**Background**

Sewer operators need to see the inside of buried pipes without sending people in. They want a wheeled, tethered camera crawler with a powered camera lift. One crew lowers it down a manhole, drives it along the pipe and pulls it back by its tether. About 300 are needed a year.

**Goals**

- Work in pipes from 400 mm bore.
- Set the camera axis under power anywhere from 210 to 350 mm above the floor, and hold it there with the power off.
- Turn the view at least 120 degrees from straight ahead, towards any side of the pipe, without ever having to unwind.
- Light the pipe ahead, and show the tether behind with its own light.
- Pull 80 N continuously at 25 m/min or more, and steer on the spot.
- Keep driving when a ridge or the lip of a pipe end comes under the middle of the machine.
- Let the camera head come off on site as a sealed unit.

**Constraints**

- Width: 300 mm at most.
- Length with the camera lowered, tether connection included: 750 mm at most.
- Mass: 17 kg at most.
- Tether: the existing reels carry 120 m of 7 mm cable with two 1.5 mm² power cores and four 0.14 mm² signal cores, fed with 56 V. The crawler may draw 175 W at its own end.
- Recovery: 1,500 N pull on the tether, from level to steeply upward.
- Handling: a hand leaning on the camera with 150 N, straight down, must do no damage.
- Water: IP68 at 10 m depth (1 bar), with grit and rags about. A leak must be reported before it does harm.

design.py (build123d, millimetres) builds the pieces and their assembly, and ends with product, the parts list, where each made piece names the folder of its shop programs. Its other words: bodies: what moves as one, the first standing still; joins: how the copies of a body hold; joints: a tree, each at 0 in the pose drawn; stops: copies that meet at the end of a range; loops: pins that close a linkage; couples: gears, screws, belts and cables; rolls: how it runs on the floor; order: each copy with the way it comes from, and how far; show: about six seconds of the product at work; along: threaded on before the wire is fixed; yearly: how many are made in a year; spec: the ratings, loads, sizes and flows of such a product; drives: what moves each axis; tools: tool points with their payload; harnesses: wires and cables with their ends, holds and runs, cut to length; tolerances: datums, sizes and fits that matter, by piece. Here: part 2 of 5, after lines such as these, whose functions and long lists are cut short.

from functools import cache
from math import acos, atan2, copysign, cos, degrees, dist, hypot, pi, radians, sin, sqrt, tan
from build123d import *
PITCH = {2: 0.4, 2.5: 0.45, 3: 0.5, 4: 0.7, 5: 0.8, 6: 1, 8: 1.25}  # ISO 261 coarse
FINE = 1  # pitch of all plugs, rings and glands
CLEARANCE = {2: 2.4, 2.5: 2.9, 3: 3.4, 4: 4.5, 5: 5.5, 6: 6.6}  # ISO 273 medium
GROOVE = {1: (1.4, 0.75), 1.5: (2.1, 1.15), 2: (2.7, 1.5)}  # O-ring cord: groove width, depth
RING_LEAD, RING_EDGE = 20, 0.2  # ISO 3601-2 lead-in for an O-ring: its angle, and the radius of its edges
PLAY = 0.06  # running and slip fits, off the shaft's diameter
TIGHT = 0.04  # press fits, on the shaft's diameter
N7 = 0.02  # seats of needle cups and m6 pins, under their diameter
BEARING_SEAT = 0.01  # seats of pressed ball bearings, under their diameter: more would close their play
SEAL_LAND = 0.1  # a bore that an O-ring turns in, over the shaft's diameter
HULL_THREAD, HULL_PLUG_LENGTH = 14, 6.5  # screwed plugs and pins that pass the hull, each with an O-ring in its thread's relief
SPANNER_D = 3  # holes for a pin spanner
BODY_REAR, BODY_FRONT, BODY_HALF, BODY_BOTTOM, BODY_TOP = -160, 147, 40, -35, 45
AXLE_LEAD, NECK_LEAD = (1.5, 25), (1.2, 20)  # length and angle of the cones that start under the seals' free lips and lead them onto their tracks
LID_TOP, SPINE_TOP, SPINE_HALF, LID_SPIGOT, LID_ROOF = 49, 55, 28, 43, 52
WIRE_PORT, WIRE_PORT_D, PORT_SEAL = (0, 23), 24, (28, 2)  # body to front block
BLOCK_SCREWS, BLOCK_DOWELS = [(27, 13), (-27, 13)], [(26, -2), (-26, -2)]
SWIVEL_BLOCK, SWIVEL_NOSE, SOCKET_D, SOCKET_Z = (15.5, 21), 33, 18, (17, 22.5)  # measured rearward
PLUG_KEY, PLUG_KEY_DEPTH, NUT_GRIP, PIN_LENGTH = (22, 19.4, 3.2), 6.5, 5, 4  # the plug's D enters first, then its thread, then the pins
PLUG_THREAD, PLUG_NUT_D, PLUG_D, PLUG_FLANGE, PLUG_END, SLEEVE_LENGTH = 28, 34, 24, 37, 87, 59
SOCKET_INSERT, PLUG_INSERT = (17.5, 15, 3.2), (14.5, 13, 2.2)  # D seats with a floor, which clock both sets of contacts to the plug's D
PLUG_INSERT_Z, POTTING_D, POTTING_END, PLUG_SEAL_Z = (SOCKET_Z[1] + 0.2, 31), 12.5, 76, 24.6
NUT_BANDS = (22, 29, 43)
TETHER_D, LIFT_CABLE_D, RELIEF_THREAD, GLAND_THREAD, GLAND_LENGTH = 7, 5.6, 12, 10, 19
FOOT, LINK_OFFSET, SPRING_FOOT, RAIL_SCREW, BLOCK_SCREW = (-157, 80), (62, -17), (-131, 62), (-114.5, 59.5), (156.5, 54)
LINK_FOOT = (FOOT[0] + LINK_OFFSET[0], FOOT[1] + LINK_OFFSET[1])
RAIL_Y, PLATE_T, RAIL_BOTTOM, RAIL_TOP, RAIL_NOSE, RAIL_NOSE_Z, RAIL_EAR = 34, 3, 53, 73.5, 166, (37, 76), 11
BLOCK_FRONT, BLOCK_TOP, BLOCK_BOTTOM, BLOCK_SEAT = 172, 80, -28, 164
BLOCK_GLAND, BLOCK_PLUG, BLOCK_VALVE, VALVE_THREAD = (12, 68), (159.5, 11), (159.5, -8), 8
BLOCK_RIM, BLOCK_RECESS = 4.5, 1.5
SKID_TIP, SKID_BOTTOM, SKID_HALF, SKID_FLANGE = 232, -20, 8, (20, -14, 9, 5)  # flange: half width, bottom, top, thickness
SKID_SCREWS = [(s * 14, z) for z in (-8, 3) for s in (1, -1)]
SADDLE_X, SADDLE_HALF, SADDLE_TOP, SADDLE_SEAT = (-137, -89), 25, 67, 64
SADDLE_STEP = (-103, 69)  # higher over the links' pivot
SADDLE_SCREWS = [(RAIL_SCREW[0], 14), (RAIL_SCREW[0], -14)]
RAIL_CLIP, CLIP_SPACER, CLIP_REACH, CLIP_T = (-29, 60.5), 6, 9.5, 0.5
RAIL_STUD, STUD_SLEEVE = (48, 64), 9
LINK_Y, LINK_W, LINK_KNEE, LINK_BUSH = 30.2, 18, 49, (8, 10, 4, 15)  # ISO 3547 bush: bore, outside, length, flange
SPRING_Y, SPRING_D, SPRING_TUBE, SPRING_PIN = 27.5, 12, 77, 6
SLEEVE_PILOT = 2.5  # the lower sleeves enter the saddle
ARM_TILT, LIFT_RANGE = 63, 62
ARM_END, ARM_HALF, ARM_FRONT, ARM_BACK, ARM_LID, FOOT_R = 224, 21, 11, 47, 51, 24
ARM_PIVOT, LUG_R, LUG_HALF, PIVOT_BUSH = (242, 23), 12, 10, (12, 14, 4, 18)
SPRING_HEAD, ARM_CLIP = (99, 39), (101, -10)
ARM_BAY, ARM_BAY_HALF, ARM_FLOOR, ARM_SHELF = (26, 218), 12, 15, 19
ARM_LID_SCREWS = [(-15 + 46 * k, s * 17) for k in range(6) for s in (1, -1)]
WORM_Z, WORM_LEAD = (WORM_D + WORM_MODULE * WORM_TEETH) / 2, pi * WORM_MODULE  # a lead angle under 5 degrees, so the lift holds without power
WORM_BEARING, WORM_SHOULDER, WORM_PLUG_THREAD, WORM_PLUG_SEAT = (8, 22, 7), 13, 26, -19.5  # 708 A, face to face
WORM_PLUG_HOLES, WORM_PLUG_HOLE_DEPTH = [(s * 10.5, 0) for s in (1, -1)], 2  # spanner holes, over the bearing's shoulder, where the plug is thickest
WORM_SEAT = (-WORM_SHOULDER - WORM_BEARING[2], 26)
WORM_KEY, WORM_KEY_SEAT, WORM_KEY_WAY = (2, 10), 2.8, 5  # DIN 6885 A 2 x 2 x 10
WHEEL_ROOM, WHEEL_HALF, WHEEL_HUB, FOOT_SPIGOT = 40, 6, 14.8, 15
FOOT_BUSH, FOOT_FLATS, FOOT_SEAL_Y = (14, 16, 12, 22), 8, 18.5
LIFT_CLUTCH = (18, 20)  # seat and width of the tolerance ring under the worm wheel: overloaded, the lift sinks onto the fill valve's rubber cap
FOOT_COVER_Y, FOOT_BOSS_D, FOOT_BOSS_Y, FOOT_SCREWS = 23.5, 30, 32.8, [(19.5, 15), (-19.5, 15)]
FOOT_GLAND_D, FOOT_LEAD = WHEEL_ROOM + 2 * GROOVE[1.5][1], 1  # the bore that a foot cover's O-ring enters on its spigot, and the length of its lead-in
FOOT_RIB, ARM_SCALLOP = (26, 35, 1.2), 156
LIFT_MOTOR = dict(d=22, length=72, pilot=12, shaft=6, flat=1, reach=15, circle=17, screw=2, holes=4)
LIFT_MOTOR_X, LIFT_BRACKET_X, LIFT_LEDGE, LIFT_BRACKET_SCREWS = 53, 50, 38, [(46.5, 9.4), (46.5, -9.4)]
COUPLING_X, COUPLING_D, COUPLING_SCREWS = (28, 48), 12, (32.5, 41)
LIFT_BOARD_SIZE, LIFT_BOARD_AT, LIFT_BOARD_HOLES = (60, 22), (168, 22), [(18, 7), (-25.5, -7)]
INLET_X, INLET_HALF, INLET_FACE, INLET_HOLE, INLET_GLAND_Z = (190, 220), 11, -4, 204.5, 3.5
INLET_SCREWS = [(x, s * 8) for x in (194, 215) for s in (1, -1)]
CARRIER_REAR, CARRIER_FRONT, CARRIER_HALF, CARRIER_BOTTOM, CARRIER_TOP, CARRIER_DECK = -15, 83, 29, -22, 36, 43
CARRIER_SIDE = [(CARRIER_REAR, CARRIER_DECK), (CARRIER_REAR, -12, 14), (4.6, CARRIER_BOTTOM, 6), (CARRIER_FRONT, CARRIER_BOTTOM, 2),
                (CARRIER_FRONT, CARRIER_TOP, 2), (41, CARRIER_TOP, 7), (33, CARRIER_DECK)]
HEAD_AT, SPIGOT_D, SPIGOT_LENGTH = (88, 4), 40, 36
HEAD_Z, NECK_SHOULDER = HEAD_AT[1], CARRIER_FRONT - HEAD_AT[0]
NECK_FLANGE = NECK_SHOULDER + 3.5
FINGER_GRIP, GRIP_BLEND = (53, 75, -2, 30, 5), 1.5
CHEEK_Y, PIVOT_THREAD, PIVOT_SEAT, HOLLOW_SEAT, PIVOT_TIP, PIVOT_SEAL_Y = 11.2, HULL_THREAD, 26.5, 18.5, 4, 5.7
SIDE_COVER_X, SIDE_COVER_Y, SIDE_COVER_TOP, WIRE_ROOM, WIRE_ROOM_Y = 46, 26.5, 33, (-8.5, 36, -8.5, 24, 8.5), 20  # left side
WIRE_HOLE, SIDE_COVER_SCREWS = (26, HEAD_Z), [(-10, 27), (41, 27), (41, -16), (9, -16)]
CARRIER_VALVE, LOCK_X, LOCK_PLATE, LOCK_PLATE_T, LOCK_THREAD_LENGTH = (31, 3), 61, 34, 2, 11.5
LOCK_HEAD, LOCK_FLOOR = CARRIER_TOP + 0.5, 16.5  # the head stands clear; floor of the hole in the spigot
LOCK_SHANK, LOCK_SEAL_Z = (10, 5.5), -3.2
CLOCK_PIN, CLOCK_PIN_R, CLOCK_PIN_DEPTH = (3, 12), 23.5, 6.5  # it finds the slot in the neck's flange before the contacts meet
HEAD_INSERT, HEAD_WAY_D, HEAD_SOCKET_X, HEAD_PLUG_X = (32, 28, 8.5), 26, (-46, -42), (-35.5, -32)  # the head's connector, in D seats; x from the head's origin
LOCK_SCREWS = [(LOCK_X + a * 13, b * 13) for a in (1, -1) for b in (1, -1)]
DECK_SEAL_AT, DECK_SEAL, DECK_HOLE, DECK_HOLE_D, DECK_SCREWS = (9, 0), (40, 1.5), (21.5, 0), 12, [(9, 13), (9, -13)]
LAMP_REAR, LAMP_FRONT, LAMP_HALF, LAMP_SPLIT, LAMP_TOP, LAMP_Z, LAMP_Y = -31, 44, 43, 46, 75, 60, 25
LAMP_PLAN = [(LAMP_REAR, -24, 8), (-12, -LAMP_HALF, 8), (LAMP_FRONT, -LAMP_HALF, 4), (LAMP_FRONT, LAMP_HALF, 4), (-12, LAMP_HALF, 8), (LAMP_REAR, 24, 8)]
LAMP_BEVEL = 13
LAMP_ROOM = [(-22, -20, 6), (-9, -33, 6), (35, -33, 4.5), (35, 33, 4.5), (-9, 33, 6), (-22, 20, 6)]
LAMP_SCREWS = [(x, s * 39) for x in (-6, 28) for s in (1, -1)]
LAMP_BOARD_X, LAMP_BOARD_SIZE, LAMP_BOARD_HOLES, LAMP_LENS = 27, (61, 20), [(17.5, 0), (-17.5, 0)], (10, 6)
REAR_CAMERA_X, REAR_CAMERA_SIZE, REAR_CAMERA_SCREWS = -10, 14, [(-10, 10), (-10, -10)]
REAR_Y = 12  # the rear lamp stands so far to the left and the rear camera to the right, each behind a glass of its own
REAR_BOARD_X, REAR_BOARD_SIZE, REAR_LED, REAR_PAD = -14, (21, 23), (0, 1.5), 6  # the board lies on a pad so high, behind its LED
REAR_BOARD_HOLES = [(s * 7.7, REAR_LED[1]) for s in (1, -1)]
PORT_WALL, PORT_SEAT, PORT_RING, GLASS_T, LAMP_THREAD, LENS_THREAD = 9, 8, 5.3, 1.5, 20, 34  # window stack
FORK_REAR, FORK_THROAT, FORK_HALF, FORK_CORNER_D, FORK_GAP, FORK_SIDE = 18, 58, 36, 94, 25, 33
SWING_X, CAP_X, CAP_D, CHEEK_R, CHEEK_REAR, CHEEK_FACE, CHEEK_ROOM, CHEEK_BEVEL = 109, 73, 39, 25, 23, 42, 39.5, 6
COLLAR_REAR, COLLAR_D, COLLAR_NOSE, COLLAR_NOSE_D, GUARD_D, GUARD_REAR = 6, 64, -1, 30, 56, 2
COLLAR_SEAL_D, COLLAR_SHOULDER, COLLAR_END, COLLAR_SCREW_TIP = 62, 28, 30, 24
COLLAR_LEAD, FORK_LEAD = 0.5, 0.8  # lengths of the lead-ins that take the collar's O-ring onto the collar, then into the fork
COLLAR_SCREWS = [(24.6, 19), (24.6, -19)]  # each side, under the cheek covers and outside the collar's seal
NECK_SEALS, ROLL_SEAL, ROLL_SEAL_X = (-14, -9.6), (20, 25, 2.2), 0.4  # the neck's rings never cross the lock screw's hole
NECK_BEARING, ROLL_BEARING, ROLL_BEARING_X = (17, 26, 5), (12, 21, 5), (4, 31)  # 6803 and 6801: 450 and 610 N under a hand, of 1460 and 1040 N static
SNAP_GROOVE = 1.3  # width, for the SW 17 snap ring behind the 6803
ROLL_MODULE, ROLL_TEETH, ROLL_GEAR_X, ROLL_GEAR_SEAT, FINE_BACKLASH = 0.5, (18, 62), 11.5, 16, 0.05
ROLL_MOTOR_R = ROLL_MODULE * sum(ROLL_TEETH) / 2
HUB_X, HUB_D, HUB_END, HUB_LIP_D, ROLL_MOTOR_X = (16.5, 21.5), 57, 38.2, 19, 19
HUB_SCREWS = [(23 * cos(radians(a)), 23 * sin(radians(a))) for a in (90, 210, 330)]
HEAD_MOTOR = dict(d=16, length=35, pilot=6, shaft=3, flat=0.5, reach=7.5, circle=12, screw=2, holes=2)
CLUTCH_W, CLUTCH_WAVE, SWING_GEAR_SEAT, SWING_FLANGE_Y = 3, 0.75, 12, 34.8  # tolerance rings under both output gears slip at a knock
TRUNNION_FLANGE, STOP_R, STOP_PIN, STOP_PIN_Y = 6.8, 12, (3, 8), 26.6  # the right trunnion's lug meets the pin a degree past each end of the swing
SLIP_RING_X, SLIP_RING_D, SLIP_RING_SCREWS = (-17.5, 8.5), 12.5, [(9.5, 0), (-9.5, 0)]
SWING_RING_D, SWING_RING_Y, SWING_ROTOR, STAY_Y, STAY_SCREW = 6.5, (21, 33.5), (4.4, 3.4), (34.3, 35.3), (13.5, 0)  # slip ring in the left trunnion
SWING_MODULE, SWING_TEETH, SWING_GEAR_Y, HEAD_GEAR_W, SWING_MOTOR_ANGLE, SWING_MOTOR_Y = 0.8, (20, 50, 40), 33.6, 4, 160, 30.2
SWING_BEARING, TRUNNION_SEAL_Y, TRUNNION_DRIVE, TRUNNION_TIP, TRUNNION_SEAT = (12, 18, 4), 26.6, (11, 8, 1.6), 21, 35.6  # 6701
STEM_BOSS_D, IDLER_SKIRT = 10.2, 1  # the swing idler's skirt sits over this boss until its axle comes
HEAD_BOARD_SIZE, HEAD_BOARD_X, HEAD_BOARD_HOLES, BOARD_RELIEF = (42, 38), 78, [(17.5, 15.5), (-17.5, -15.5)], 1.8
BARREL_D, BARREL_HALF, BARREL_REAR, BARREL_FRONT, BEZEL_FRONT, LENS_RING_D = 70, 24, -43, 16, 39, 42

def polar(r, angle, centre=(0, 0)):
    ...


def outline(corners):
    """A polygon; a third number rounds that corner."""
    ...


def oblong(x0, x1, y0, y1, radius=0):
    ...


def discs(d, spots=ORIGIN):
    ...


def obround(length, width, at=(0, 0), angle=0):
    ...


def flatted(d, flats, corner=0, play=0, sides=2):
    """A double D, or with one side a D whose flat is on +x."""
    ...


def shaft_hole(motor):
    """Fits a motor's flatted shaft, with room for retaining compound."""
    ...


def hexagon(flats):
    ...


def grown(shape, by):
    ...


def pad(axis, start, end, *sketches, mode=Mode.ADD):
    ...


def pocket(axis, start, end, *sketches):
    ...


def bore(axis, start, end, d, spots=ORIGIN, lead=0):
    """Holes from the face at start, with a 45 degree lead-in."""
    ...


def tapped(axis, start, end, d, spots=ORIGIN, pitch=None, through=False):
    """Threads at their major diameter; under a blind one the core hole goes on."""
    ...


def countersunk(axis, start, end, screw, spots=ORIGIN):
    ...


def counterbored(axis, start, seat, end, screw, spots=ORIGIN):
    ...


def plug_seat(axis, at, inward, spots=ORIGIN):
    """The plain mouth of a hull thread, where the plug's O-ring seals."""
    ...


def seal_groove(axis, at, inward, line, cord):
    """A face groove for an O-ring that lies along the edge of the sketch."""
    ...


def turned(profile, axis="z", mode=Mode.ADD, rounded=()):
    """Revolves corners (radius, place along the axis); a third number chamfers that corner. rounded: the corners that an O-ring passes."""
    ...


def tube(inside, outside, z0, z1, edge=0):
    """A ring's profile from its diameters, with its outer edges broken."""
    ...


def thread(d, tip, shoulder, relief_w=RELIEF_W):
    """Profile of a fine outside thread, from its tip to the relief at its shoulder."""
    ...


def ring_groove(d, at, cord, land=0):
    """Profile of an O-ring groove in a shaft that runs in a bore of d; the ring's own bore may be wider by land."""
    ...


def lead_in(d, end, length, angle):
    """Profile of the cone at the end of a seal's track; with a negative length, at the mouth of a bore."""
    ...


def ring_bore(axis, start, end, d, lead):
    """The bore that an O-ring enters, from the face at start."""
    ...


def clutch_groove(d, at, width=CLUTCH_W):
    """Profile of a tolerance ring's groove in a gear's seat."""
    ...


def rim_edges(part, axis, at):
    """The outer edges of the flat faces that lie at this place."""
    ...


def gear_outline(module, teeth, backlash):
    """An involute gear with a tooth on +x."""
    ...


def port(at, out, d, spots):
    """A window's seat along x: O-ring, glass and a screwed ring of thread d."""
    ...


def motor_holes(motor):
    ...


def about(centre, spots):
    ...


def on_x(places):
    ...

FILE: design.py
@cache
def make_plug_shell():
    nose, tip, key, crest = (SOCKET_D - PLAY) / 2, PLUG_INSERT_Z[0], SWIVEL_NOSE - PLUG_KEY_DEPTH + 0.2, PLUG_KEY[0] / 2 - PLAY
    with BuildPart() as shell:
        turned([(0, tip), (nose, tip, 0.4), *ring_groove(SOCKET_D, PLUG_SEAL_Z, 1), (nose, SWIVEL_NOSE), (13.2, SWIVEL_NOSE), (13.2, PLUG_FLANGE),
                (PLUG_D / 2, PLUG_FLANGE), (PLUG_D / 2, PLUG_END - 8), (10, PLUG_END), (0, PLUG_END)])
        pad("z", SWIVEL_NOSE, key, flatted(*PLUG_KEY, -2 * PLAY, sides=1))
        turned([(crest - 0.4, key), (crest + 1, key), (crest + 1, key + 1.4)], mode=Mode.SUBTRACT)
        pocket("z", *PLUG_INSERT_Z, flatted(*PLUG_INSERT, sides=1))
        bore("z", tip, POTTING_END, POTTING_D)  # the aramid is potted here
        tapped("z", PLUG_END, POTTING_END, RELIEF_THREAD, pitch=FINE, through=True)
        pocket("z", PLUG_END, PLUG_END - 9, oblong(-12, 12, 9.5, 13), oblong(-12, 12, -9.5, -13))  # 19 spanner
    return shell.part


@cache
def make_plug_nut():
    """Knurled on both sides of its groove; the knurl is not drawn"""
    r, grip, start = PLUG_THREAD / 2, PLUG_NUT_D / 2, SWIVEL_NOSE - NUT_GRIP
    mouth, groove, end = NUT_BANDS
    with BuildPart() as nut:
        turned([(r + 0.25, mouth), (grip, mouth, 0.8), (grip, groove), (grip - 0.5, groove), (grip - 0.5, groove + 1), (grip, groove + 1), (grip, end, 1.5), (14, end), (13.2, 50),
                (PLUG_D / 2 + 0.1, 50), (PLUG_D / 2 + 0.1, PLUG_FLANGE), (r + 0.25, PLUG_FLANGE), (r + 0.25, PLUG_FLANGE - 3), (r, PLUG_FLANGE - 3), (r, start), (r + 0.25, start)])
    return nut.part


# ================================================================ lift base
@cache
def make_front_block():
    half = RAIL_Y + PLATE_T
    side, low, high = half - BLOCK_RIM, BLOCK_BOTTOM + BLOCK_RIM, BLOCK_TOP - BLOCK_RIM
    with BuildPart() as block:
        pad("x", BODY_FRONT, BLOCK_FRONT, outline([(-half, BLOCK_BOTTOM, 34), (half, BLOCK_BOTTOM, 34), (half, BLOCK_TOP, 2), (-half, BLOCK_TOP, 2)]))
        chamfer(rim_edges(block, "x", BLOCK_FRONT), 1.5)
        pocket("x", BLOCK_FRONT, BLOCK_FRONT - BLOCK_RECESS, outline([(-side, low, 34 - BLOCK_RIM), (side, low, 34 - BLOCK_RIM), (side, high, 8.5), (-side, high, 8.5)]))
        for s in (1, -1):
            pocket("y", s * half, s * RAIL_Y, oblong(BODY_FRONT - 5, RAIL_NOSE + 0.3, RAIL_NOSE_Z[0] - 0.3, RAIL_NOSE_Z[1] + 0.3, 3.2))
            tapped("y", s * RAIL_Y, s * (RAIL_Y - 10.5), 6, [BLOCK_SCREW])
        bore("x", BODY_FRONT, BLOCK_FRONT - 5, WIRE_PORT_D, [WIRE_PORT])
        seal_groove("x", BODY_FRONT, 1, discs(sum(PORT_SEAL), [WIRE_PORT]), PORT_SEAL[1])
        counterbored("x", BLOCK_FRONT, BLOCK_SEAT, BODY_FRONT, 5, BLOCK_SCREWS)
        tapped("x", BLOCK_FRONT - BLOCK_RECESS, BLOCK_FRONT - BLOCK_RECESS - 8.2, 4, SKID_SCREWS)
        bore("x", BODY_FRONT, BODY_FRONT + 7, 4.05, BLOCK_DOWELS, lead=0.3)
        bore("z", BLOCK_TOP, WIRE_PORT[1], HULL_THREAD - FINE, [BLOCK_PLUG])  # wire shaft
        tapped("z", BLOCK_TOP, BLOCK_TOP - HULL_PLUG_LENGTH - 1.5, HULL_THREAD, [BLOCK_PLUG], FINE)
        plug_seat("z", BLOCK_TOP, -1, [BLOCK_PLUG])
        tapped("x", BODY_FRONT, BLOCK_PLUG[0], GLAND_THREAD, [BLOCK_GLAND], FINE, through=True)
        bore("z", BLOCK_TOP, WIRE_PORT[1], VALVE_THREAD - FINE, [BLOCK_VALVE])  # gas way
        tapped("z", BLOCK_TOP, BLOCK_TOP - 7, VALVE_THREAD, [BLOCK_VALVE], FINE)
    return block.part


@cache
def make_skid():
    """Lands before the head does, when a hand tips the crawler over its front wheels."""
    seat, (half, low, high, thick) = BLOCK_FRONT - BLOCK_RECESS, SKID_FLANGE
    with BuildPart() as skid:
        pad("x", seat, seat + thick, oblong(-half, half, low, high, 3))
        pad("y", -SKID_HALF, SKID_HALF, outline([(seat, SKID_BOTTOM), (SKID_TIP, SKID_BOTTOM, 6), (SKID_TIP, SKID_BOTTOM + 12, 3), (seat, high)]))
        bore("x", seat + thick, seat, CLEARANCE[4], SKID_SCREWS)
    return skid.part


def hull_plug(head_d, head, edge, slot, slot_depth):
    with BuildPart() as plug:
        turned([(0, -HULL_PLUG_LENGTH), *thread(HULL_THREAD, -HULL_PLUG_LENGTH, 0, GROOVE[1.5][0]), (head_d / 2, 0), (head_d / 2, head, edge), (0, head)])
        pocket("z", head, head - slot_depth, slot)
    return plug.part


@cache
def make_block_plug():
    """Shuts the wire shaft of the front block, and that of the tail fork."""
    return hull_plug(17, 1.2, 0.4, obround(10, 2.2), 1.5)


@cache
def make_vent_plug():
    """Lets the gas fill off before the hull is opened."""
    return hull_plug(24, 3.5, 1, obround(16, 2.6, angle=70), 2)


@cache
def make_saddle():
    with BuildPart() as saddle:
        pad("y", -SADDLE_HALF, SADDLE_HALF, outline([(SADDLE_X[0], SPINE_TOP), (SADDLE_X[1], SPINE_TOP), (SADDLE_X[1], SADDLE_STEP[1] - 2), (SADDLE_X[1] - 2, SADDLE_STEP[1]),
                                                     SADDLE_STEP, (SADDLE_STEP[0], SADDLE_TOP), (SADDLE_X[0] + 4, SADDLE_TOP), (SADDLE_X[0], SADDLE_TOP - 4)]))
        pad("y", -RAIL_Y, RAIL_Y, oblong(RAIL_SCREW[0] - 6.5, RAIL_SCREW[0] + 6.5, SPINE_TOP, SADDLE_SEAT))
        counterbored("z", SADDLE_TOP, SADDLE_SEAT, SPINE_TOP, 5, SADDLE_SCREWS)
        for s in (1, -1):
            tapped("y", s * SADDLE_HALF, s * (SADDLE_HALF - 14.5), 4, [SPRING_FOOT, LINK_FOOT])
            bore("y", s * SADDLE_HALF, s * (SADDLE_HALF - SLEEVE_PILOT), SPRING_PIN, [SPRING_FOOT, LINK_FOOT], lead=0.2)
            tapped("y", s * RAIL_Y, s * (RAIL_Y - 10.5), 4, [RAIL_SCREW])
    return saddle.part


def rail_outline():
    with BuildSketch() as sketch:
        add(outline([polar(RAIL_EAR, 220, FOOT), (-145, RAIL_BOTTOM, 12), (10, RAIL_BOTTOM, 20), (28, RAIL_BOTTOM + 4, 20), (70, RAIL_BOTTOM + 4, 20), (88, RAIL_BOTTOM, 20),
                     (BODY_FRONT + 0.5, RAIL_BOTTOM, 3), (BODY_FRONT + 0.5, RAIL_NOSE_Z[0], 2), (RAIL_NOSE, RAIL_NOSE_Z[0], 3.5), (RAIL_NOSE, RAIL_NOSE_Z[1], 3.5),
                     (95, RAIL_NOSE_Z[1], 10), (84, RAIL_TOP, 10), (-95, RAIL_TOP, 60), polar(RAIL_EAR, 74, FOOT)]))
        with Locations(FOOT):
            Circle(RAIL_EAR)
        add(foot_slot(), mode=Mode.SUBTRACT)
        add(discs(CLEARANCE[4], [SPRING_FOOT, RAIL_SCREW, LINK_FOOT]), mode=Mode.SUBTRACT)
        add(discs(CLEARANCE[6], [BLOCK_SCREW]), mode=Mode.SUBTRACT)
    return sketch.sketch


def foot_slot():
    """Keeps the foot shaft, and with it the worm wheel, from turning."""
    with BuildSketch() as sketch, Locations(FOOT):
        Circle(FOOT_BUSH[0] / 2)
        Rectangle(20, FOOT_FLATS, rotation=ARM_TILT, mode=Mode.INTERSECT)
    return sketch.sketch


@cache
def make_right_rail():
    with BuildPart() as rail:
        pad("z", 0, PLATE_T, rail_outline())
    return rail.part


@cache
def make_left_rail():
    with BuildPart() as rail:
        pad("z", 0, PLATE_T, rail_outline())
        tapped("z", PLATE_T, 0, 3, [RAIL_CLIP], through=True)
        tapped("z", PLATE_T, 0, 5, [RAIL_STUD], through=True)
    return rail.part


def on_arm(spot):
    """Where a point of the arm's side view lies from the foot pivot."""
    return polar(spot[1], ARM_TILT + 90, polar(spot[0], ARM_TILT))


@cache
def make_link():
    ends = [(0, 0), on_arm(ARM_PIVOT)]
    with BuildPart() as link:
        with BuildSketch():
            with BuildLine():
                FilletPolyline(ends[0], (-1, LINK_KNEE), ends[1], radius=20)
                offset(amount=LINK_W / 2)
            make_face()
        extrude(amount=PLATE_T)
        bore("z", PLATE_T, 0, LINK_BUSH[1], ends)
    return link.part


def sleeve(collar_d, collar, journal_d, pilot=0, longer=0):
    """Clamped by an M4 screw: a pilot, a collar, then the journal that an eye turns on."""
    length, r = RAIL_Y - SADDLE_HALF + longer, (journal_d - PLAY) / 2
    with BuildPart() as piece:
        turned([(2.1, 0), (collar_d / 2, 0), (collar_d / 2, collar), (r, collar), (r, length, 0.2), (2.1, length)])
        if pilot:
            turned([(2.1, 0), (2.1, -pilot), ((SPRING_PIN - PLAY) / 2, -pilot, 0.2), ((SPRING_PIN - PLAY) / 2, 0)])
    return piece.part


@cache
def make_link_sleeve():
    return sleeve(12, CARRIER_HALF - SADDLE_HALF, LINK_BUSH[0], pilot=SLEEVE_PILOT - 0.2)


@cache
def make_spring_sleeve():
    return sleeve(9, 4.3, SPRING_PIN)


@cache
def make_rod_sleeve():
    return sleeve(9, 4.3, SPRING_PIN, longer=SLEEVE_PILOT)


@cache
def make_link_pin():
    r = (LINK_BUSH[0] - PLAY) / 2
    with BuildPart() as pin:
        turned([(0, 0), (r, 0, 0.3), (r, 4.4), (7, 4.4), (7, 7, 0.8), (0, 7)])
        countersunk("z", 7, 0, 4)
    return pin.part


# ================================================================ arm
def arm_bay(x0=ARM_BAY[0], x1=ARM_BAY[1]):
    return oblong(x0, x1, -ARM_BAY_HALF, ARM_BAY_HALF, 4.5)


def arm_seal_line():
    return grown(arm_bay(), 1.9)


@cache
def make_arm():
    worm, board_holes = [(0, WORM_Z)], about((LIFT_BOARD_AT[0], 0), LIFT_BOARD_HOLES)
    with BuildPart() as arm:
        pad("y", -ARM_HALF, ARM_HALF, discs(2 * FOOT_R), outline([(-FOOT_R, 0), (FOOT_R, 0), (FOOT_R, ARM_FRONT, 8.5), (ARM_END, ARM_FRONT), (ARM_END, ARM_BACK), (-FOOT_R, ARM_BACK)]))
        pad("y", -LUG_HALF, LUG_HALF, oblong(ARM_END, ARM_PIVOT[0], ARM_PIVOT[1] - LUG_R, ARM_PIVOT[1] + LUG_R), discs(2 * LUG_R, [ARM_PIVOT]))
        pocket("y", ARM_HALF, ARM_HALF - 2, obround(36, 17, (ARM_SCALLOP, ARM_FRONT - 3)))
        # bay for coupling, motor and board
        pocket("z", ARM_BACK, LIFT_LEDGE, arm_bay())
        pocket("z", LIFT_LEDGE, WORM_Z - 7.5, oblong(ARM_BAY[0], LIFT_MOTOR_X + 5, -7, 7, 3.2))
        pocket("z", LIFT_LEDGE, LIFT_BOARD_AT[1], arm_bay(LIFT_BRACKET_X))
        upper_rib, lower_rib = (x for x, _ in board_holes)
        pocket("z", LIFT_BOARD_AT[1], ARM_SHELF, arm_bay(LIFT_BRACKET_X, lower_rib - 3), arm_bay(upper_rib + 3))
        boss = ARM_CLIP[0]  # a boss on the right wall keeps the clip's screw hole blind
        pocket("z", LIFT_BOARD_AT[1], ARM_FLOOR, arm_bay(LIFT_BRACKET_X, boss - 4), arm_bay(boss + 4, lower_rib - 3), arm_bay(lower_rib + 3, upper_rib - 3))
        pocket("z", ARM_SHELF, ARM_FLOOR, oblong(boss - 10, boss + 10, ARM_CLIP[1] + 3.2, ARM_BAY_HALF))
        seal_groove("z", ARM_BACK, -1, arm_seal_line(), 1.5)
        tapped("z", ARM_BACK, ARM_BACK - 4.8, 2, ARM_LID_SCREWS)
        tapped("z", LIFT_LEDGE, LIFT_LEDGE - 6, 2.5, LIFT_BRACKET_SCREWS)
        tapped("z", LIFT_BOARD_AT[1], LIFT_BOARD_AT[1] - 5.5, 2.5, board_holes)
        # worm and wheel
        bore("y", ARM_HALF, -ARM_HALF, WHEEL_ROOM)
        bore("x", -FOOT_R, WORM_PLUG_SEAT, WORM_PLUG_THREAD + 2, worm, lead=0.5)
        bore("x", -FOOT_R, WORM_SHOULDER - 1, WORM_PLUG_THREAD - FINE, worm)
        tapped("x", WORM_PLUG_SEAT, -WORM_SHOULDER + 0.3, WORM_PLUG_THREAD, worm, FINE)
        bore("x", WORM_SHOULDER - 1, WORM_SHOULDER + WORM_BEARING[2], WORM_BEARING[1] - BEARING_SEAT, worm)
        bore("x", WORM_SHOULDER, ARM_BAY[0] - 4, 18, worm)
        bore("x", WORM_SHOULDER, ARM_BAY[0] + 2, 9, worm)
        for s in (1, -1):
            ring_bore("y", s * ARM_HALF, s * (ARM_HALF - GROOVE[1.5][0]), FOOT_GLAND_D, FOOT_LEAD)
            tapped("y", s * ARM_HALF, s * (ARM_HALF - 6.3), 2.5, FOOT_SCREWS)
            tapped("y", s * ARM_HALF, s * (ARM_HALF - 6.1), 4, [SPRING_HEAD])
            bore("y", s * LUG_HALF, s * (LUG_HALF - PIVOT_BUSH[2] + 0.9), PIVOT_BUSH[1], [ARM_PIVOT], lead=0.5)
        bore("y", LUG_HALF, -LUG_HALF, PIVOT_BUSH[0] + SEAL_LAND, [ARM_PIVOT])
        # wire ways: in from the inlet block, out through the lug
        bore("z", ARM_FRONT, ARM_SHELF, 11, on_x([INLET_HOLE]))
        tapped("z", ARM_FRONT, ARM_FRONT + 5.7, 2.5, INLET_SCREWS)
        tapped("z", ARM_FRONT, ARM_FRONT + 5.3, 3, [ARM_CLIP])
        bore("x", ARM_PIVOT[0], ARM_BAY[1], 8 - PITCH[8], [(0, ARM_PIVOT[1])])
        tapped("x", ARM_PIVOT[0] + LUG_R, ARM_PIVOT[0], 8, [(0, ARM_PIVOT[1])], through=True)
    return arm.part


@cache
def make_arm_lid():
    with BuildPart() as lid:
        pad("z", ARM_BACK, ARM_LID, oblong(-FOOT_R, ARM_END, -ARM_HALF, ARM_HALF, 2))
        chamfer(rim_edges(lid, "z", ARM_LID), 1.2)
        countersunk("z", ARM_LID, ARM_BACK, 2, ARM_LID_SCREWS)
    return lid.part

@cache
def make_foot_cover():
    with BuildPart() as cover:
        pad("y", ARM_HALF, FOOT_COVER_Y, discs(2 * FOOT_R), outline([(-FOOT_R, 0), (FOOT_R, 0), (FOOT_R, 38, 3), (-FOOT_R, 38, 3)]))
        chamfer(rim_edges(cover, "y", FOOT_COVER_Y), 1)
        pad("y", FOOT_COVER_Y, FOOT_COVER_Y + FOOT_RIB[2], oblong(3 - FOOT_R, FOOT_R - 3, *FOOT_RIB[:2], 2))
        chamfer(rim_edges(cover, "y", FOOT_COVER_Y + FOOT_RIB[2]), 0.9)
        pad("y", FOOT_COVER_Y, FOOT_BOSS_Y, discs(FOOT_BOSS_D))
        chamfer(rim_edges(cover, "y", FOOT_BOSS_Y), 1.5)
        pad("y", ARM_HALF, FOOT_SPIGOT, discs(WHEEL_ROOM - PLAY))
        chamfer(rim_edges(cover, "y", FOOT_SPIGOT), 0.5)
        bore("y", FOOT_BOSS_Y, FOOT_BOSS_Y - FOOT_BUSH[2] + 0.9, FOOT_BUSH[1], lead=0.5)
        bore("y", FOOT_SPIGOT, FOOT_BOSS_Y, FOOT_BUSH[0] + SEAL_LAND, lead=0.6)
        countersunk("y", FOOT_COVER_Y, ARM_HALF, 2.5, FOOT_SCREWS)
    return cover.part


@cache
def make_foot_shaft():
    d, end, flat, seat = FOOT_BUSH[0], RAIL_Y + PLATE_T, (FOOT_FLATS - PLAY) / 2, (LIFT_CLUTCH[0] - PLAY) / 2
    r, hub = (d - PLAY) / 2, WHEEL_HUB - 0.8
    with BuildPart() as shaft:
        turned([(0, -end), (r, -end), *ring_groove(d, -FOOT_SEAL_Y, 1.5), (r, -hub), (seat, -hub, 0.5), *clutch_groove(LIFT_CLUTCH[0], 0, LIFT_CLUTCH[1]),
                (seat, hub, 0.5), (r, hub), *ring_groove(d, FOOT_SEAL_Y, 1.5), (r, end), (0, end)])
        for s in (1, -1):
            pocket("z", s * end, s * RAIL_Y, oblong(-d, d, flat, d), oblong(-d, d, -flat, -d))
            chamfer(rim_edges(shaft, "z", s * end), 0.5)
    return shaft.part


@cache
def make_worm_shaft():
    r, (rear, front) = WORM_BEARING[0] / 2, WORM_SEAT
    stub, tip = LIFT_MOTOR["shaft"] / 2, LIFT_MOTOR_X - LIFT_MOTOR["reach"] - 1
    with BuildPart() as shaft:
        turned([(0, rear), (r, rear, 0.5), (r, front, 0.5), (stub, front), (stub, tip, 0.4), (0, tip)])
        pocket("z", COUPLING_X[0] - 1, tip, oblong(LIFT_MOTOR["flat"] - stub, -5, -5, 5))
        pocket("y", r, WORM_KEY_SEAT, obround(WORM_KEY[1], WORM_KEY[0], angle=90))
    return shaft.part


@cache
def make_worm_plug():
    head, tip, d = WORM_PLUG_SEAT + FOOT_R, WORM_PLUG_SEAT + WORM_SHOULDER, WORM_PLUG_THREAD + 2
    with BuildPart() as plug:
        turned([(0, tip), *thread(WORM_PLUG_THREAD, tip, 0), ((d - PLAY) / 2, 0, 0.3), *ring_groove(d, 2, 1), ((d - PLAY) / 2, head, 0.4), (0, head)])
        bore("z", tip, tip + WORM_BEARING[2] + 0.05, WORM_BEARING[1], lead=0.3)
        bore("z", tip, tip + WORM_BEARING[2] + 0.8, 18)
        bore("z", head, head - WORM_PLUG_HOLE_DEPTH, SPANNER_D, WORM_PLUG_HOLES)
    return plug.part


def coupling_blank():
    with BuildPart() as blank:
        turned(tube(0, COUPLING_D, *COUPLING_X, 0.5))
    return blank.part


@cache
def make_coupling():
    """Its D bore carries the torque; the set screws only take up the play."""
    with BuildPart() as coupling:
        add(coupling_blank())
        pocket("z", *COUPLING_X, shaft_hole(LIFT_MOTOR))
        tapped("x", -COUPLING_D / 2, 0, 3, [(0, z) for z in COUPLING_SCREWS], through=True)
    return coupling.part


@cache
def make_lift_bracket():
    half, top = ARM_BAY_HALF - 0.2, LIFT_LEDGE + 3
    with BuildPart() as bracket:
        pad("z", ARM_FLOOR + 2, LIFT_LEDGE, outline([(LIFT_BRACKET_X, -7), (LIFT_BRACKET_X + 0.7, -9.6), (LIFT_MOTOR_X, -11.4), (LIFT_MOTOR_X, 11.4), (LIFT_BRACKET_X + 0.7, 9.6), (LIFT_BRACKET_X, 7)]))
        pad("z", LIFT_LEDGE, top, oblong(LIFT_BRACKET_X - 6.5, LIFT_MOTOR_X, -half, half))
        bore("x", LIFT_BRACKET_X, LIFT_MOTOR_X, LIFT_MOTOR["pilot"], [(0, WORM_Z)])
        countersunk("x", LIFT_BRACKET_X, LIFT_MOTOR_X, 2, about((0, WORM_Z), motor_holes(LIFT_MOTOR)))
        bore("z", top, LIFT_LEDGE, CLEARANCE[2.5], LIFT_BRACKET_SCREWS)
    return bracket.part


@cache
def make_inlet_block():
    gland = [(0, INLET_GLAND_Z)]
    with BuildPart() as block:
        pad("z", INLET_FACE, ARM_FRONT, oblong(*INLET_X, -INLET_HALF, INLET_HALF, 2))
        chamfer(rim_edges(block, "z", INLET_FACE), 0.5)
        bore("z", ARM_FRONT, INLET_FACE + 2.5, 11, on_x([INLET_HOLE]))
        seal_groove("z", ARM_FRONT, -1, discs(15.5, on_x([INLET_HOLE])), 1.5)
        bore("x", INLET_X[0], INLET_HOLE, GLAND_THREAD - FINE, gland)
        tapped("x", INLET_X[0], INLET_X[0] + 6.5, GLAND_THREAD, gland, FINE)
        bore("z", ARM_FRONT, INLET_FACE, CLEARANCE[2.5], INLET_SCREWS)
    return block.part


# ================================================================ carrier and lamp module
def side_seal_line():
    return grown(oblong(*WIRE_ROOM), 1.9)


def side_cover_recess(gap=0):
    """Open to the rear and below."""
    return oblong(CARRIER_REAR - 5, SIDE_COVER_X - gap, CARRIER_BOTTOM - 5, SIDE_COVER_TOP - gap, 4.5 - gap)


@cache
def make_carrier():
    axis = [(0, HEAD_Z)]
    with BuildPart() as carrier:
        pad("y", -CARRIER_HALF, CARRIER_HALF, outline(CARRIER_SIDE))
        chamfer(rim_edges(carrier, "y", CARRIER_HALF) + rim_edges(carrier, "y", -CARRIER_HALF), 1.2)
        pocket("x", CARRIER_REAR, LUG_R + 1.5, oblong(-CHEEK_Y, CHEEK_Y, CARRIER_BOTTOM - 10, LUG_R + 3.5, 4.5))
        bore("x", CARRIER_FRONT, CARRIER_FRONT - SPIGOT_LENGTH - 1, SPIGOT_D, axis, lead=1)
        bore("x", CARRIER_FRONT, 16.5, HEAD_WAY_D, axis)
        pocket("x", CARRIER_FRONT, HEAD_AT[0] + HEAD_SOCKET_X[0], Pos(*axis[0]) * flatted(*HEAD_INSERT, sides=1))
        bore("x", CARRIER_FRONT, CARRIER_FRONT - CLOCK_PIN_DEPTH - 0.6, CLOCK_PIN[0] - N7, [(CLOCK_PIN_R, HEAD_Z)], lead=0.2)
        for s in (1, -1):
            pocket("y", s * CARRIER_HALF, s * SIDE_COVER_Y, oblong(*FINGER_GRIP))
            chamfer(carrier.edges(Select.LAST).filter_by_position(Axis.Y, s * CARRIER_HALF - 0.1, s * CARRIER_HALF + 0.1), GRIP_BLEND)
            tapped("y", s * CARRIER_HALF, s * (CARRIER_HALF - 10.2), 4, [LINK_OFFSET])
        # pivot pins
        bore("y", -CARRIER_HALF, -PIVOT_SEAT, 19, lead=0.6)
        bore("y", CARRIER_HALF, HOLLOW_SEAT, 17)
        plug_seat("y", HOLLOW_SEAT, -1)
        tapped("y", -PIVOT_SEAT, HOLLOW_SEAT, PIVOT_THREAD, pitch=FINE, through=True)
        # covered wire room on the left
        pocket("y", CARRIER_HALF, SIDE_COVER_Y, side_cover_recess())
        pocket("y", SIDE_COVER_Y, WIRE_ROOM_Y, oblong(*WIRE_ROOM))
        bore("y", WIRE_ROOM_Y, 0, 13, [WIRE_HOLE], lead=1)
        seal_groove("y", SIDE_COVER_Y, -1, side_seal_line(), 1.5)
        tapped("y", SIDE_COVER_Y, SIDE_COVER_Y - 6.3, 2.5, SIDE_COVER_SCREWS)
        # fill valve, head lock, lamp deck
        bore("y", -CARRIER_HALF, -CARRIER_HALF + 3, 15, [CARRIER_VALVE], lead=1)
        tapped("y", -CARRIER_HALF + 3, 0, VALVE_THREAD, [CARRIER_VALVE], FINE, through=True)
        tapped("z", CARRIER_TOP, HEAD_Z, 8, on_x([LOCK_X]), FINE, through=True)
        bore("z", CARRIER_TOP, CARRIER_TOP - LOCK_SHANK[1], LOCK_SHANK[0] + SEAL_LAND, on_x([LOCK_X]), lead=0.6)
        tapped("z", CARRIER_TOP, CARRIER_TOP - 4.8, 2, LOCK_SCREWS)
        bore("z", CARRIER_DECK, HEAD_Z, DECK_HOLE_D, [DECK_HOLE])
        seal_groove("z", CARRIER_DECK, -1, discs(sum(DECK_SEAL), [DECK_SEAL_AT]), DECK_SEAL[1])
        tapped("z", CARRIER_DECK, CARRIER_DECK - 8.2, 4, DECK_SCREWS)
    return carrier.part


@cache
def make_side_cover():
    with BuildPart() as cover:
        pad("y", SIDE_COVER_Y, CARRIER_HALF, outline(CARRIER_SIDE))
        pad("y", SIDE_COVER_Y, CARRIER_HALF, side_cover_recess(0.3), mode=Mode.INTERSECT)
        countersunk("y", CARRIER_HALF, SIDE_COVER_Y, 2.5, SIDE_COVER_SCREWS)
    return cover.part


def pivot_profile(seat, head_d, head):
    d, tip, cheek = PIVOT_BUSH[0], PIVOT_TIP - seat, CHEEK_Y + 0.2 - seat
    return [(0, tip), ((d - PLAY) / 2, tip, 0.5), *ring_groove(d, PIVOT_SEAL_Y - seat, 1, SEAL_LAND), ((d - PLAY) / 2, cheek), *thread(PIVOT_THREAD, cheek, 0, GROOVE[1.5][0]),
            (head_d / 2, 0), (head_d / 2, head, 0.4), (0, head)]


@cache
def make_pivot_pin():
    with BuildPart() as pin:
        turned(pivot_profile(PIVOT_SEAT, 17, 1.5))
        turned([(0, 1.5), (5, 1.5), (5, 2.5, 0.5), (0, 2.5)])
        pocket("z", 2.5, -1.5, hexagon(5))
        bore("z", 2.5, -3, 5)
    return pin.part


@cache
def make_hollow_pin():
    with BuildPart() as pin:
        turned(pivot_profile(HOLLOW_SEAT, 16.7, 1.5))
        bore("z", 1.5, -5, 7, lead=1)
        bore("z", PIVOT_TIP - HOLLOW_SEAT, -5, 7, lead=0.8)
        pocket("z", 1.5, 0.6, oblong(-1.1, 1.1, -9, 9))
    return pin.part


@cache
def make_lock_plate():
    half = LOCK_PLATE / 2
    with BuildPart() as plate:
        pad("z", 0, LOCK_PLATE_T, oblong(LOCK_X - half, LOCK_X + half, -half, half, 4))
        bore("z", LOCK_PLATE_T, 0, 25, on_x([LOCK_X]))
        countersunk("z", LOCK_PLATE_T, 0, 2, LOCK_SCREWS)
    return plate.part


@cache
def make_lock_screw():
    """Its dog bears in a hole of the head's spigot, which can then neither turn nor come out."""
    dog, tip, (d, length) = (5 - PLAY) / 2, HEAD_Z + LOCK_FLOOR - LOCK_HEAD, LOCK_SHANK
    with BuildPart() as screw:
        turned([(0, tip), (dog, tip, 0.6), (dog, -LOCK_THREAD_LENGTH), *thread(8, -LOCK_THREAD_LENGTH, -length), ((d - PLAY) / 2, -length, 0.3),
                *ring_groove(d, LOCK_SEAL_Z, 1), ((d - PLAY) / 2, 0), (12, 0), (12, 3.5, 1), (0, 3.5)])
        pocket("z", 3.5, 1.5, obround(16, 2.6, angle=70))
    return screw.part


def lamp_seal_line():
    return grown(outline(LAMP_ROOM), 1.9)


@cache
def make_lamp_base():
    pedestal, post, half = LAMP_Z - REAR_CAMERA_SIZE / 2, (REAR_BOARD_X + 1.5, REAR_CAMERA_X + 5), REAR_BOARD_SIZE[0] / 2
    with BuildPart() as base:
        pad("z", CARRIER_DECK, LAMP_SPLIT, outline(LAMP_PLAN))
        pad("z", LAMP_SPLIT, LAMP_Z + 5, *[oblong(LAMP_BOARD_X - 8, LAMP_BOARD_X, s * 14.5, s * 29.5, 1) for s in (1, -1)])  # these carry the LEDs' heat away
        pad("z", LAMP_SPLIT, pedestal, oblong(*post, -REAR_Y - 13, REAR_Y))
        pad("z", LAMP_SPLIT, LAMP_Z + REAR_PAD / 2, oblong(*post, REAR_Y - half, REAR_Y + half))
        pad("x", post[0], REAR_BOARD_X, oblong(REAR_Y - half, REAR_Y + half, LAMP_Z - REAR_PAD / 2, LAMP_Z + REAR_PAD / 2))
        bore("z", LAMP_SPLIT, CARRIER_DECK, DECK_HOLE_D, [DECK_HOLE], lead=1)
        bore("z", LAMP_SPLIT, CARRIER_DECK, CLEARANCE[4], DECK_SCREWS)
        countersunk("z", CARRIER_DECK, LAMP_SPLIT, 2.5, LAMP_SCREWS)
        tapped("x", LAMP_BOARD_X, LAMP_BOARD_X - 8, 2.5, about((0, LAMP_Z), LAMP_BOARD_HOLES), through=True)
        tapped("z", pedestal, pedestal - 5.3, 2, about((0, -REAR_Y), REAR_CAMERA_SCREWS))
        tapped("x", REAR_BOARD_X, post[1], 2, about((REAR_Y, LAMP_Z - REAR_LED[1]), REAR_BOARD_HOLES), through=True)
    return base.part


@cache
def make_lamp_housing():
    with BuildPart() as housing:
        pad("z", LAMP_SPLIT, LAMP_TOP, outline(LAMP_PLAN))
        pocket("z", LAMP_TOP, LAMP_Z - 3, *[outline([(LAMP_FRONT - LAMP_BEVEL, s * LAMP_HALF), (LAMP_FRONT, s * (LAMP_HALF - 4.5)), (LAMP_FRONT, s * LAMP_HALF)]) for s in (1, -1)])
        chamfer(rim_edges(housing, "z", LAMP_TOP), 3)
        pocket("y", -LAMP_HALF, LAMP_HALF, outline([(LAMP_FRONT - LAMP_BEVEL, LAMP_TOP), (LAMP_FRONT, LAMP_TOP - 2), (LAMP_FRONT, LAMP_TOP)]))
        pocket("z", LAMP_SPLIT, LAMP_TOP - 3.5, outline(LAMP_ROOM))
        seal_groove("z", LAMP_SPLIT, 1, lamp_seal_line(), 1.5)
        tapped("z", LAMP_SPLIT, LAMP_SPLIT + 5.8, 2.5, LAMP_SCREWS)
        port(LAMP_FRONT, 1, LAMP_THREAD, [(LAMP_Y, LAMP_Z), (-LAMP_Y, LAMP_Z)])
        port(LAMP_REAR, -1, LAMP_THREAD, [(REAR_Y, LAMP_Z), (-REAR_Y, LAMP_Z)])  # rear lamp and camera
        tapped("z", LAMP_TOP, LAMP_TOP - 3.5, 3, [DECK_SEAL_AT], through=True)  # purge screw
    return housing.part


def window_ring(d, flange_d, flange):
    with BuildPart() as ring:
        turned([(d / 2 - 3, -PORT_RING), *thread(d, -PORT_RING, 0), (flange_d / 2, 0), (flange_d / 2, flange, 0.5), (d / 2 - 3, flange, flange - 0.5)])
        pocket("z", flange, flange - 1, oblong(-1.1, 1.1, -flange_d, flange_d))  # spanner slots
    return ring.part


@cache
def make_lamp_ring():
    return window_ring(LAMP_THREAD, 23, 2)


@cache
def make_lens_ring():
    return window_ring(LENS_THREAD, LENS_RING_D, 4.5)


# ================================================================ head
@cache
def make_neck():
    spigot, land, seat = (SPIGOT_D - PLAY) / 2, ROLL_SEAL[0] / 2, (ROLL_GEAR_SEAT - PLAY) / 2
    (rear, front), big, small = ROLL_BEARING_X, NECK_BEARING[0] / 2, ROLL_BEARING[0] / 2
    end, flange, clip, tip = NECK_SHOULDER - SPIGOT_LENGTH, NECK_FLANGE, rear + NECK_BEARING[2], front + ROLL_BEARING[2]
    with BuildPart() as neck:
        turned([(HEAD_WAY_D / 2, end), (spigot, end, 1), *ring_groove(SPIGOT_D, NECK_SEALS[0], 2), *ring_groove(SPIGOT_D, NECK_SEALS[1], 2), (spigot, NECK_SHOULDER),
                (25.5, NECK_SHOULDER), (25.5, flange, 1), (land, flange), *lead_in(ROLL_SEAL[0], rear, *NECK_LEAD),
                (big, rear), (big, clip), (big - 0.3, clip), (big - 0.3, clip + SNAP_GROOVE), (big, clip + SNAP_GROOVE), (big, ROLL_GEAR_X, 0.2),
                (seat, ROLL_GEAR_X), *clutch_groove(ROLL_GEAR_SEAT, ROLL_GEAR_X + HEAD_GEAR_W / 2), (seat, HUB_X[0], 0.4), (7.2, HUB_X[0]), (7.2, front), (small, front), (small, tip, 0.4),
                (4.5, tip), (4.5, SLIP_RING_X[1] + 0.5), (6.5, SLIP_RING_X[1] + 0.5), (6.5, SLIP_RING_X[0]), (HEAD_WAY_D / 2, SLIP_RING_X[0])])
        pocket("z", end, HEAD_PLUG_X[1], flatted(*HEAD_INSERT, sides=1))
        tapped("z", SLIP_RING_X[0], SLIP_RING_X[0] + 4.8, 2.5, SLIP_RING_SCREWS)
        bore("y", SPIGOT_D / 2, LOCK_FLOOR, 5, [(0, LOCK_X - HEAD_AT[0])], lead=0.7)
        pocket("z", NECK_SHOULDER, flange, oblong(CLOCK_PIN_R - 2, 26, -(CLOCK_PIN[0] + 0.1) / 2, (CLOCK_PIN[0] + 0.1) / 2))
    return neck.part


@cache
def make_collar():
    r, land, root = (COLLAR_D - PLAY) / 2, (COLLAR_SEAL_D - PLAY) / 2, COLLAR_SEAL_D / 2 - GROOVE[1][1]
    step, tip, floor = COLLAR_END - GROOVE[1][0], COLLAR_END - 0.1, ROLL_GEAR_X - 0.7
    nose, seat, shoulder = COLLAR_NOSE_D / 2 + TIGHT, (NECK_BEARING[1] - BEARING_SEAT) / 2, ROLL_BEARING_X[0]
    lip, groove, wall = ROLL_SEAL[0] / 2 + 0.1, ROLL_SEAL[1] / 2, ROLL_SEAL_X + ROLL_SEAL[2]
    cone = lead_in(2 * root, tip, COLLAR_LEAD, RING_LEAD)
    with BuildPart() as collar:
        turned([(lip, COLLAR_NOSE, 0.4), (nose, COLLAR_NOSE, 0.5), (nose, COLLAR_REAR), (r, COLLAR_REAR, 3.5), (r, COLLAR_SHOULDER, 0.3), (land, COLLAR_SHOULDER), (land, step),
                (root, step), *cone, (HUB_D / 2, tip, 0.3), (HUB_D / 2, HUB_X[0]), (17, HUB_X[0]), (17, floor), (seat, floor, 0.4), (seat, shoulder), (seat - 1, shoulder),
                (seat - 1, shoulder - 0.4), (lip + 0.3, shoulder - 0.4), (lip + 0.3, wall), (groove, wall), (groove, ROLL_SEAL_X), (lip, ROLL_SEAL_X)], rounded=cone)
        for s in (1, -1):
            bore("x", s * r, s * COLLAR_SCREW_TIP, 3.1, [(z, x) for x, z in COLLAR_SCREWS])
        pocket("z", HUB_X[0], floor, discs(12, [(0, -ROLL_MOTOR_R)]))
        tapped("z", HUB_X[0], HUB_X[0] - 6.3, 2.5, HUB_SCREWS)
    return collar.part


@cache
def make_collar_guard():
    """Keeps grit and rags from the roll seal."""
    r = COLLAR_NOSE_D / 2
    with BuildPart() as guard:
        turned([(r, COLLAR_NOSE), (19, COLLAR_NOSE), (19, GUARD_REAR), (GUARD_D / 2, GUARD_REAR, 1.5), (GUARD_D / 2, COLLAR_REAR), (r, COLLAR_REAR, 0.5)])
    return guard.part


@cache
def make_roll_hub():
    r, seat, motor = (HUB_D - PLAY) / 2, (ROLL_BEARING[1] - BEARING_SEAT) / 2, (0, -ROLL_MOTOR_R)
    start, shoulder, room = ROLL_BEARING_X[1] - 0.5, ROLL_BEARING_X[1] + ROLL_BEARING[2], HEAD_MOTOR["d"] + 0.3
    with BuildPart() as hub:
        turned([(seat + 0.1, HUB_X[0], 0.4), (r, HUB_X[0], 0.5), (r, HUB_X[1]), (11.75, HUB_X[1]), (11.75, HUB_END), (HUB_LIP_D / 2, HUB_END, 0.3),
                (HUB_LIP_D / 2, shoulder), (seat, shoulder), (seat, start), (seat + 0.1, start - 0.5)])
        pocket("z", HUB_X[1], ROLL_MOTOR_X, obround(2 * room, room, (0, -ROLL_MOTOR_R - room / 2), 90))
        bore("z", *HUB_X, HEAD_MOTOR["pilot"], [motor])
        countersunk("z", *HUB_X, 2, about(motor, motor_holes(HEAD_MOTOR)))
        bore("z", *HUB_X, CLEARANCE[2.5], HUB_SCREWS)
    return hub.part


def output_gear(module, teeth, seat):
    with BuildPart() as gear:
        pad("z", 0, HEAD_GEAR_W, gear_outline(module, teeth, FINE_BACKLASH))
        bore("z", 0, HEAD_GEAR_W, seat, lead=0.3)
    return gear.part


@cache
def make_roll_gear():
    return output_gear(ROLL_MODULE, ROLL_TEETH[1], ROLL_GEAR_SEAT)


def head_pinion(module, teeth):
    with BuildPart() as gear:
        pad("z", 0, HEAD_GEAR_W, gear_outline(module, teeth, FINE_BACKLASH))
        pocket("z", 0, HEAD_GEAR_W, shaft_hole(HEAD_MOTOR))
    return gear.part


@cache
def make_roll_pinion():
    return head_pinion(ROLL_MODULE, ROLL_TEETH[0])


@cache
def make_swing_pinion():
    return head_pinion(SWING_MODULE, SWING_TEETH[0])


@cache
def make_swing_idler():
    with BuildPart() as gear:
        pad("z", SWING_GEAR_Y, SWING_GEAR_Y + HEAD_GEAR_W, gear_outline(SWING_MODULE, SWING_TEETH[1], FINE_BACKLASH))
        pad("z", FORK_SIDE - IDLER_SKIRT + 0.2, CHEEK_ROOM - 0.4, discs(13))
        bore("z", FORK_SIDE - IDLER_SKIRT, FORK_SIDE + 0.1, STEM_BOSS_D + 0.3)
        bore("z", CHEEK_ROOM - 0.4, FORK_SIDE, 8, lead=0.3)
    return gear.part


def trunnion_journal():
    """From the camera's side, through the seal land and the bearing, to the flange."""
    d = SWING_BEARING[0]
    step = FORK_SIDE - SWING_BEARING[2] - 0.3
    return [((d - PLAY) / 2, BARREL_HALF, 0.3), *ring_groove(d, TRUNNION_SEAL_Y, 1.5), ((d - PLAY) / 2, step), (d / 2, step + 0.3), (d / 2, FORK_SIDE), (TRUNNION_FLANGE, FORK_SIDE)]


@cache
def make_drive_trunnion():
    face, seat = SWING_FLANGE_Y + HEAD_GEAR_W, (SWING_GEAR_SEAT - PLAY) / 2
    with BuildPart() as trunnion:
        turned([(0, BARREL_HALF), *trunnion_journal(), (TRUNNION_FLANGE, SWING_FLANGE_Y), (seat, SWING_FLANGE_Y), *clutch_groove(SWING_GEAR_SEAT, SWING_FLANGE_Y + HEAD_GEAR_W / 2), (seat, face), (0, face)])
        pad("z", FORK_SIDE + 0.3, SWING_FLANGE_Y, oblong(-10.5, 0, -TRUNNION_FLANGE, TRUNNION_FLANGE))  # stop lug
        pad("z", BARREL_HALF, TRUNNION_TIP + GROOVE[1][1], flatted(*TRUNNION_DRIVE, -PLAY))
        counterbored("z", face, TRUNNION_SEAT, TRUNNION_TIP, 3)
    return trunnion.part


@cache
def make_swing_gear():
    return output_gear(SWING_MODULE, SWING_TEETH[2], SWING_GEAR_SEAT)


@cache
def make_hollow_trunnion():
    r, seat = (10 + TIGHT) / 2, (SWING_RING_D + 0.1) / 2
    with BuildPart() as trunnion:
        turned([(2.5, 20, 0.5), (r, 20, 0.3), (r, BARREL_HALF), *trunnion_journal(), (TRUNNION_FLANGE, FORK_SIDE + 1), (seat, FORK_SIDE + 1, 0.4),
                (seat, SWING_RING_Y[0]), (2.5, SWING_RING_Y[0])])
    return trunnion.part


@cache
def make_rotor_stay():
    """Its fork holds the swing slip ring's rotor by the flats."""
    x, half = STAY_SCREW[0], SWING_ROTOR[1] / 2 + 0.05
    with BuildPart() as stay:
        pad("z", FORK_SIDE, STAY_Y[1], oblong(-2.5, x + 3.5, -4, 4, 1))
        pocket("z", FORK_SIDE, STAY_Y[0], oblong(-3, x - 3.5, -4, 4))
        pocket("z", *STAY_Y, oblong(-6, 3.5, -half, half, 1.6))
        bore("z", STAY_Y[1], FORK_SIDE, CLEARANCE[2], [STAY_SCREW])
    return stay.part


@cache
def make_ring_driver():
    """Turns the slip ring's rotor with the head, and shields its leads."""
    r, rear, flange = (HUB_LIP_D + TIGHT) / 2, SLIP_RING_X[1] + 1, ROLL_BEARING_X[1] + ROLL_BEARING[2] + 0.3
    with BuildPart() as driver:
        turned([(3, rear), (4, rear, 0.3), (4, flange), (r, flange, 0.3), (r, HUB_END), (3, HUB_END, 0.8)])
    return driver.part


def tapered_nose(rear, knee, half, radius, corner=0):
    """Parallel from rear to knee, then tangent to a round end about the swing axis."""
    angle = degrees(atan2(half, knee - SWING_X) - acos(radius / hypot(knee - SWING_X, half)))
    rounded = (corner,) if corner else ()
    with BuildSketch() as sketch:
        add(outline([(rear, -half, *rounded), (knee, -half, 40), polar(radius, -angle, (SWING_X, 0)), polar(radius, angle, (SWING_X, 0)), (knee, half, 40), (rear, half, *rounded)]))
        with Locations((SWING_X, 0)):
            Circle(radius)
    return sketch.sketch


def cheek_room():
    return tapered_nose(37, CAP_X + 3, 22.3, 19.5, 5)


def cheek_seal_line():
    return grown(cheek_room(), 1.9)


def board_relief(holes):
    """All under the head board but its bare rim and the corners with its screws."""
    (w, h), corner = (size / 2 - 0.3 for size in HEAD_BOARD_SIZE), 2.4
    with BuildSketch() as sketch:
        Rectangle(2 * w, 2 * h)
        for x, y in holes:
            add(oblong(x - copysign(corner, x), 2 * x, y - copysign(corner, y), 2 * y), mode=Mode.SUBTRACT)
        fillet(sketch.vertices(), 2.1)
        add(discs(STEM_BOSS_D, on_x([CAP_X - HEAD_BOARD_X])), mode=Mode.SUBTRACT)
    return sketch.sketch


def fork_blank():
    r, cone = COLLAR_SEAL_D / 2, lead_in(COLLAR_SEAL_D, COLLAR_SHOULDER, -FORK_LEAD, RING_LEAD)
    with BuildPart() as blank:
        turned([(COLLAR_D / 2, FORK_REAR, 0.4), (FORK_CORNER_D / 2, FORK_REAR, 1), (FORK_CORNER_D / 2, SWING_X + CHEEK_R + 0.5), (0, SWING_X + CHEEK_R + 0.5), (0, FORK_THROAT - 3),
                (28.6, FORK_THROAT - 3), (28.6, COLLAR_END), (r, COLLAR_END), *cone, (COLLAR_D / 2, COLLAR_SHOULDER)], "x", rounded=cone)
    return blank.part
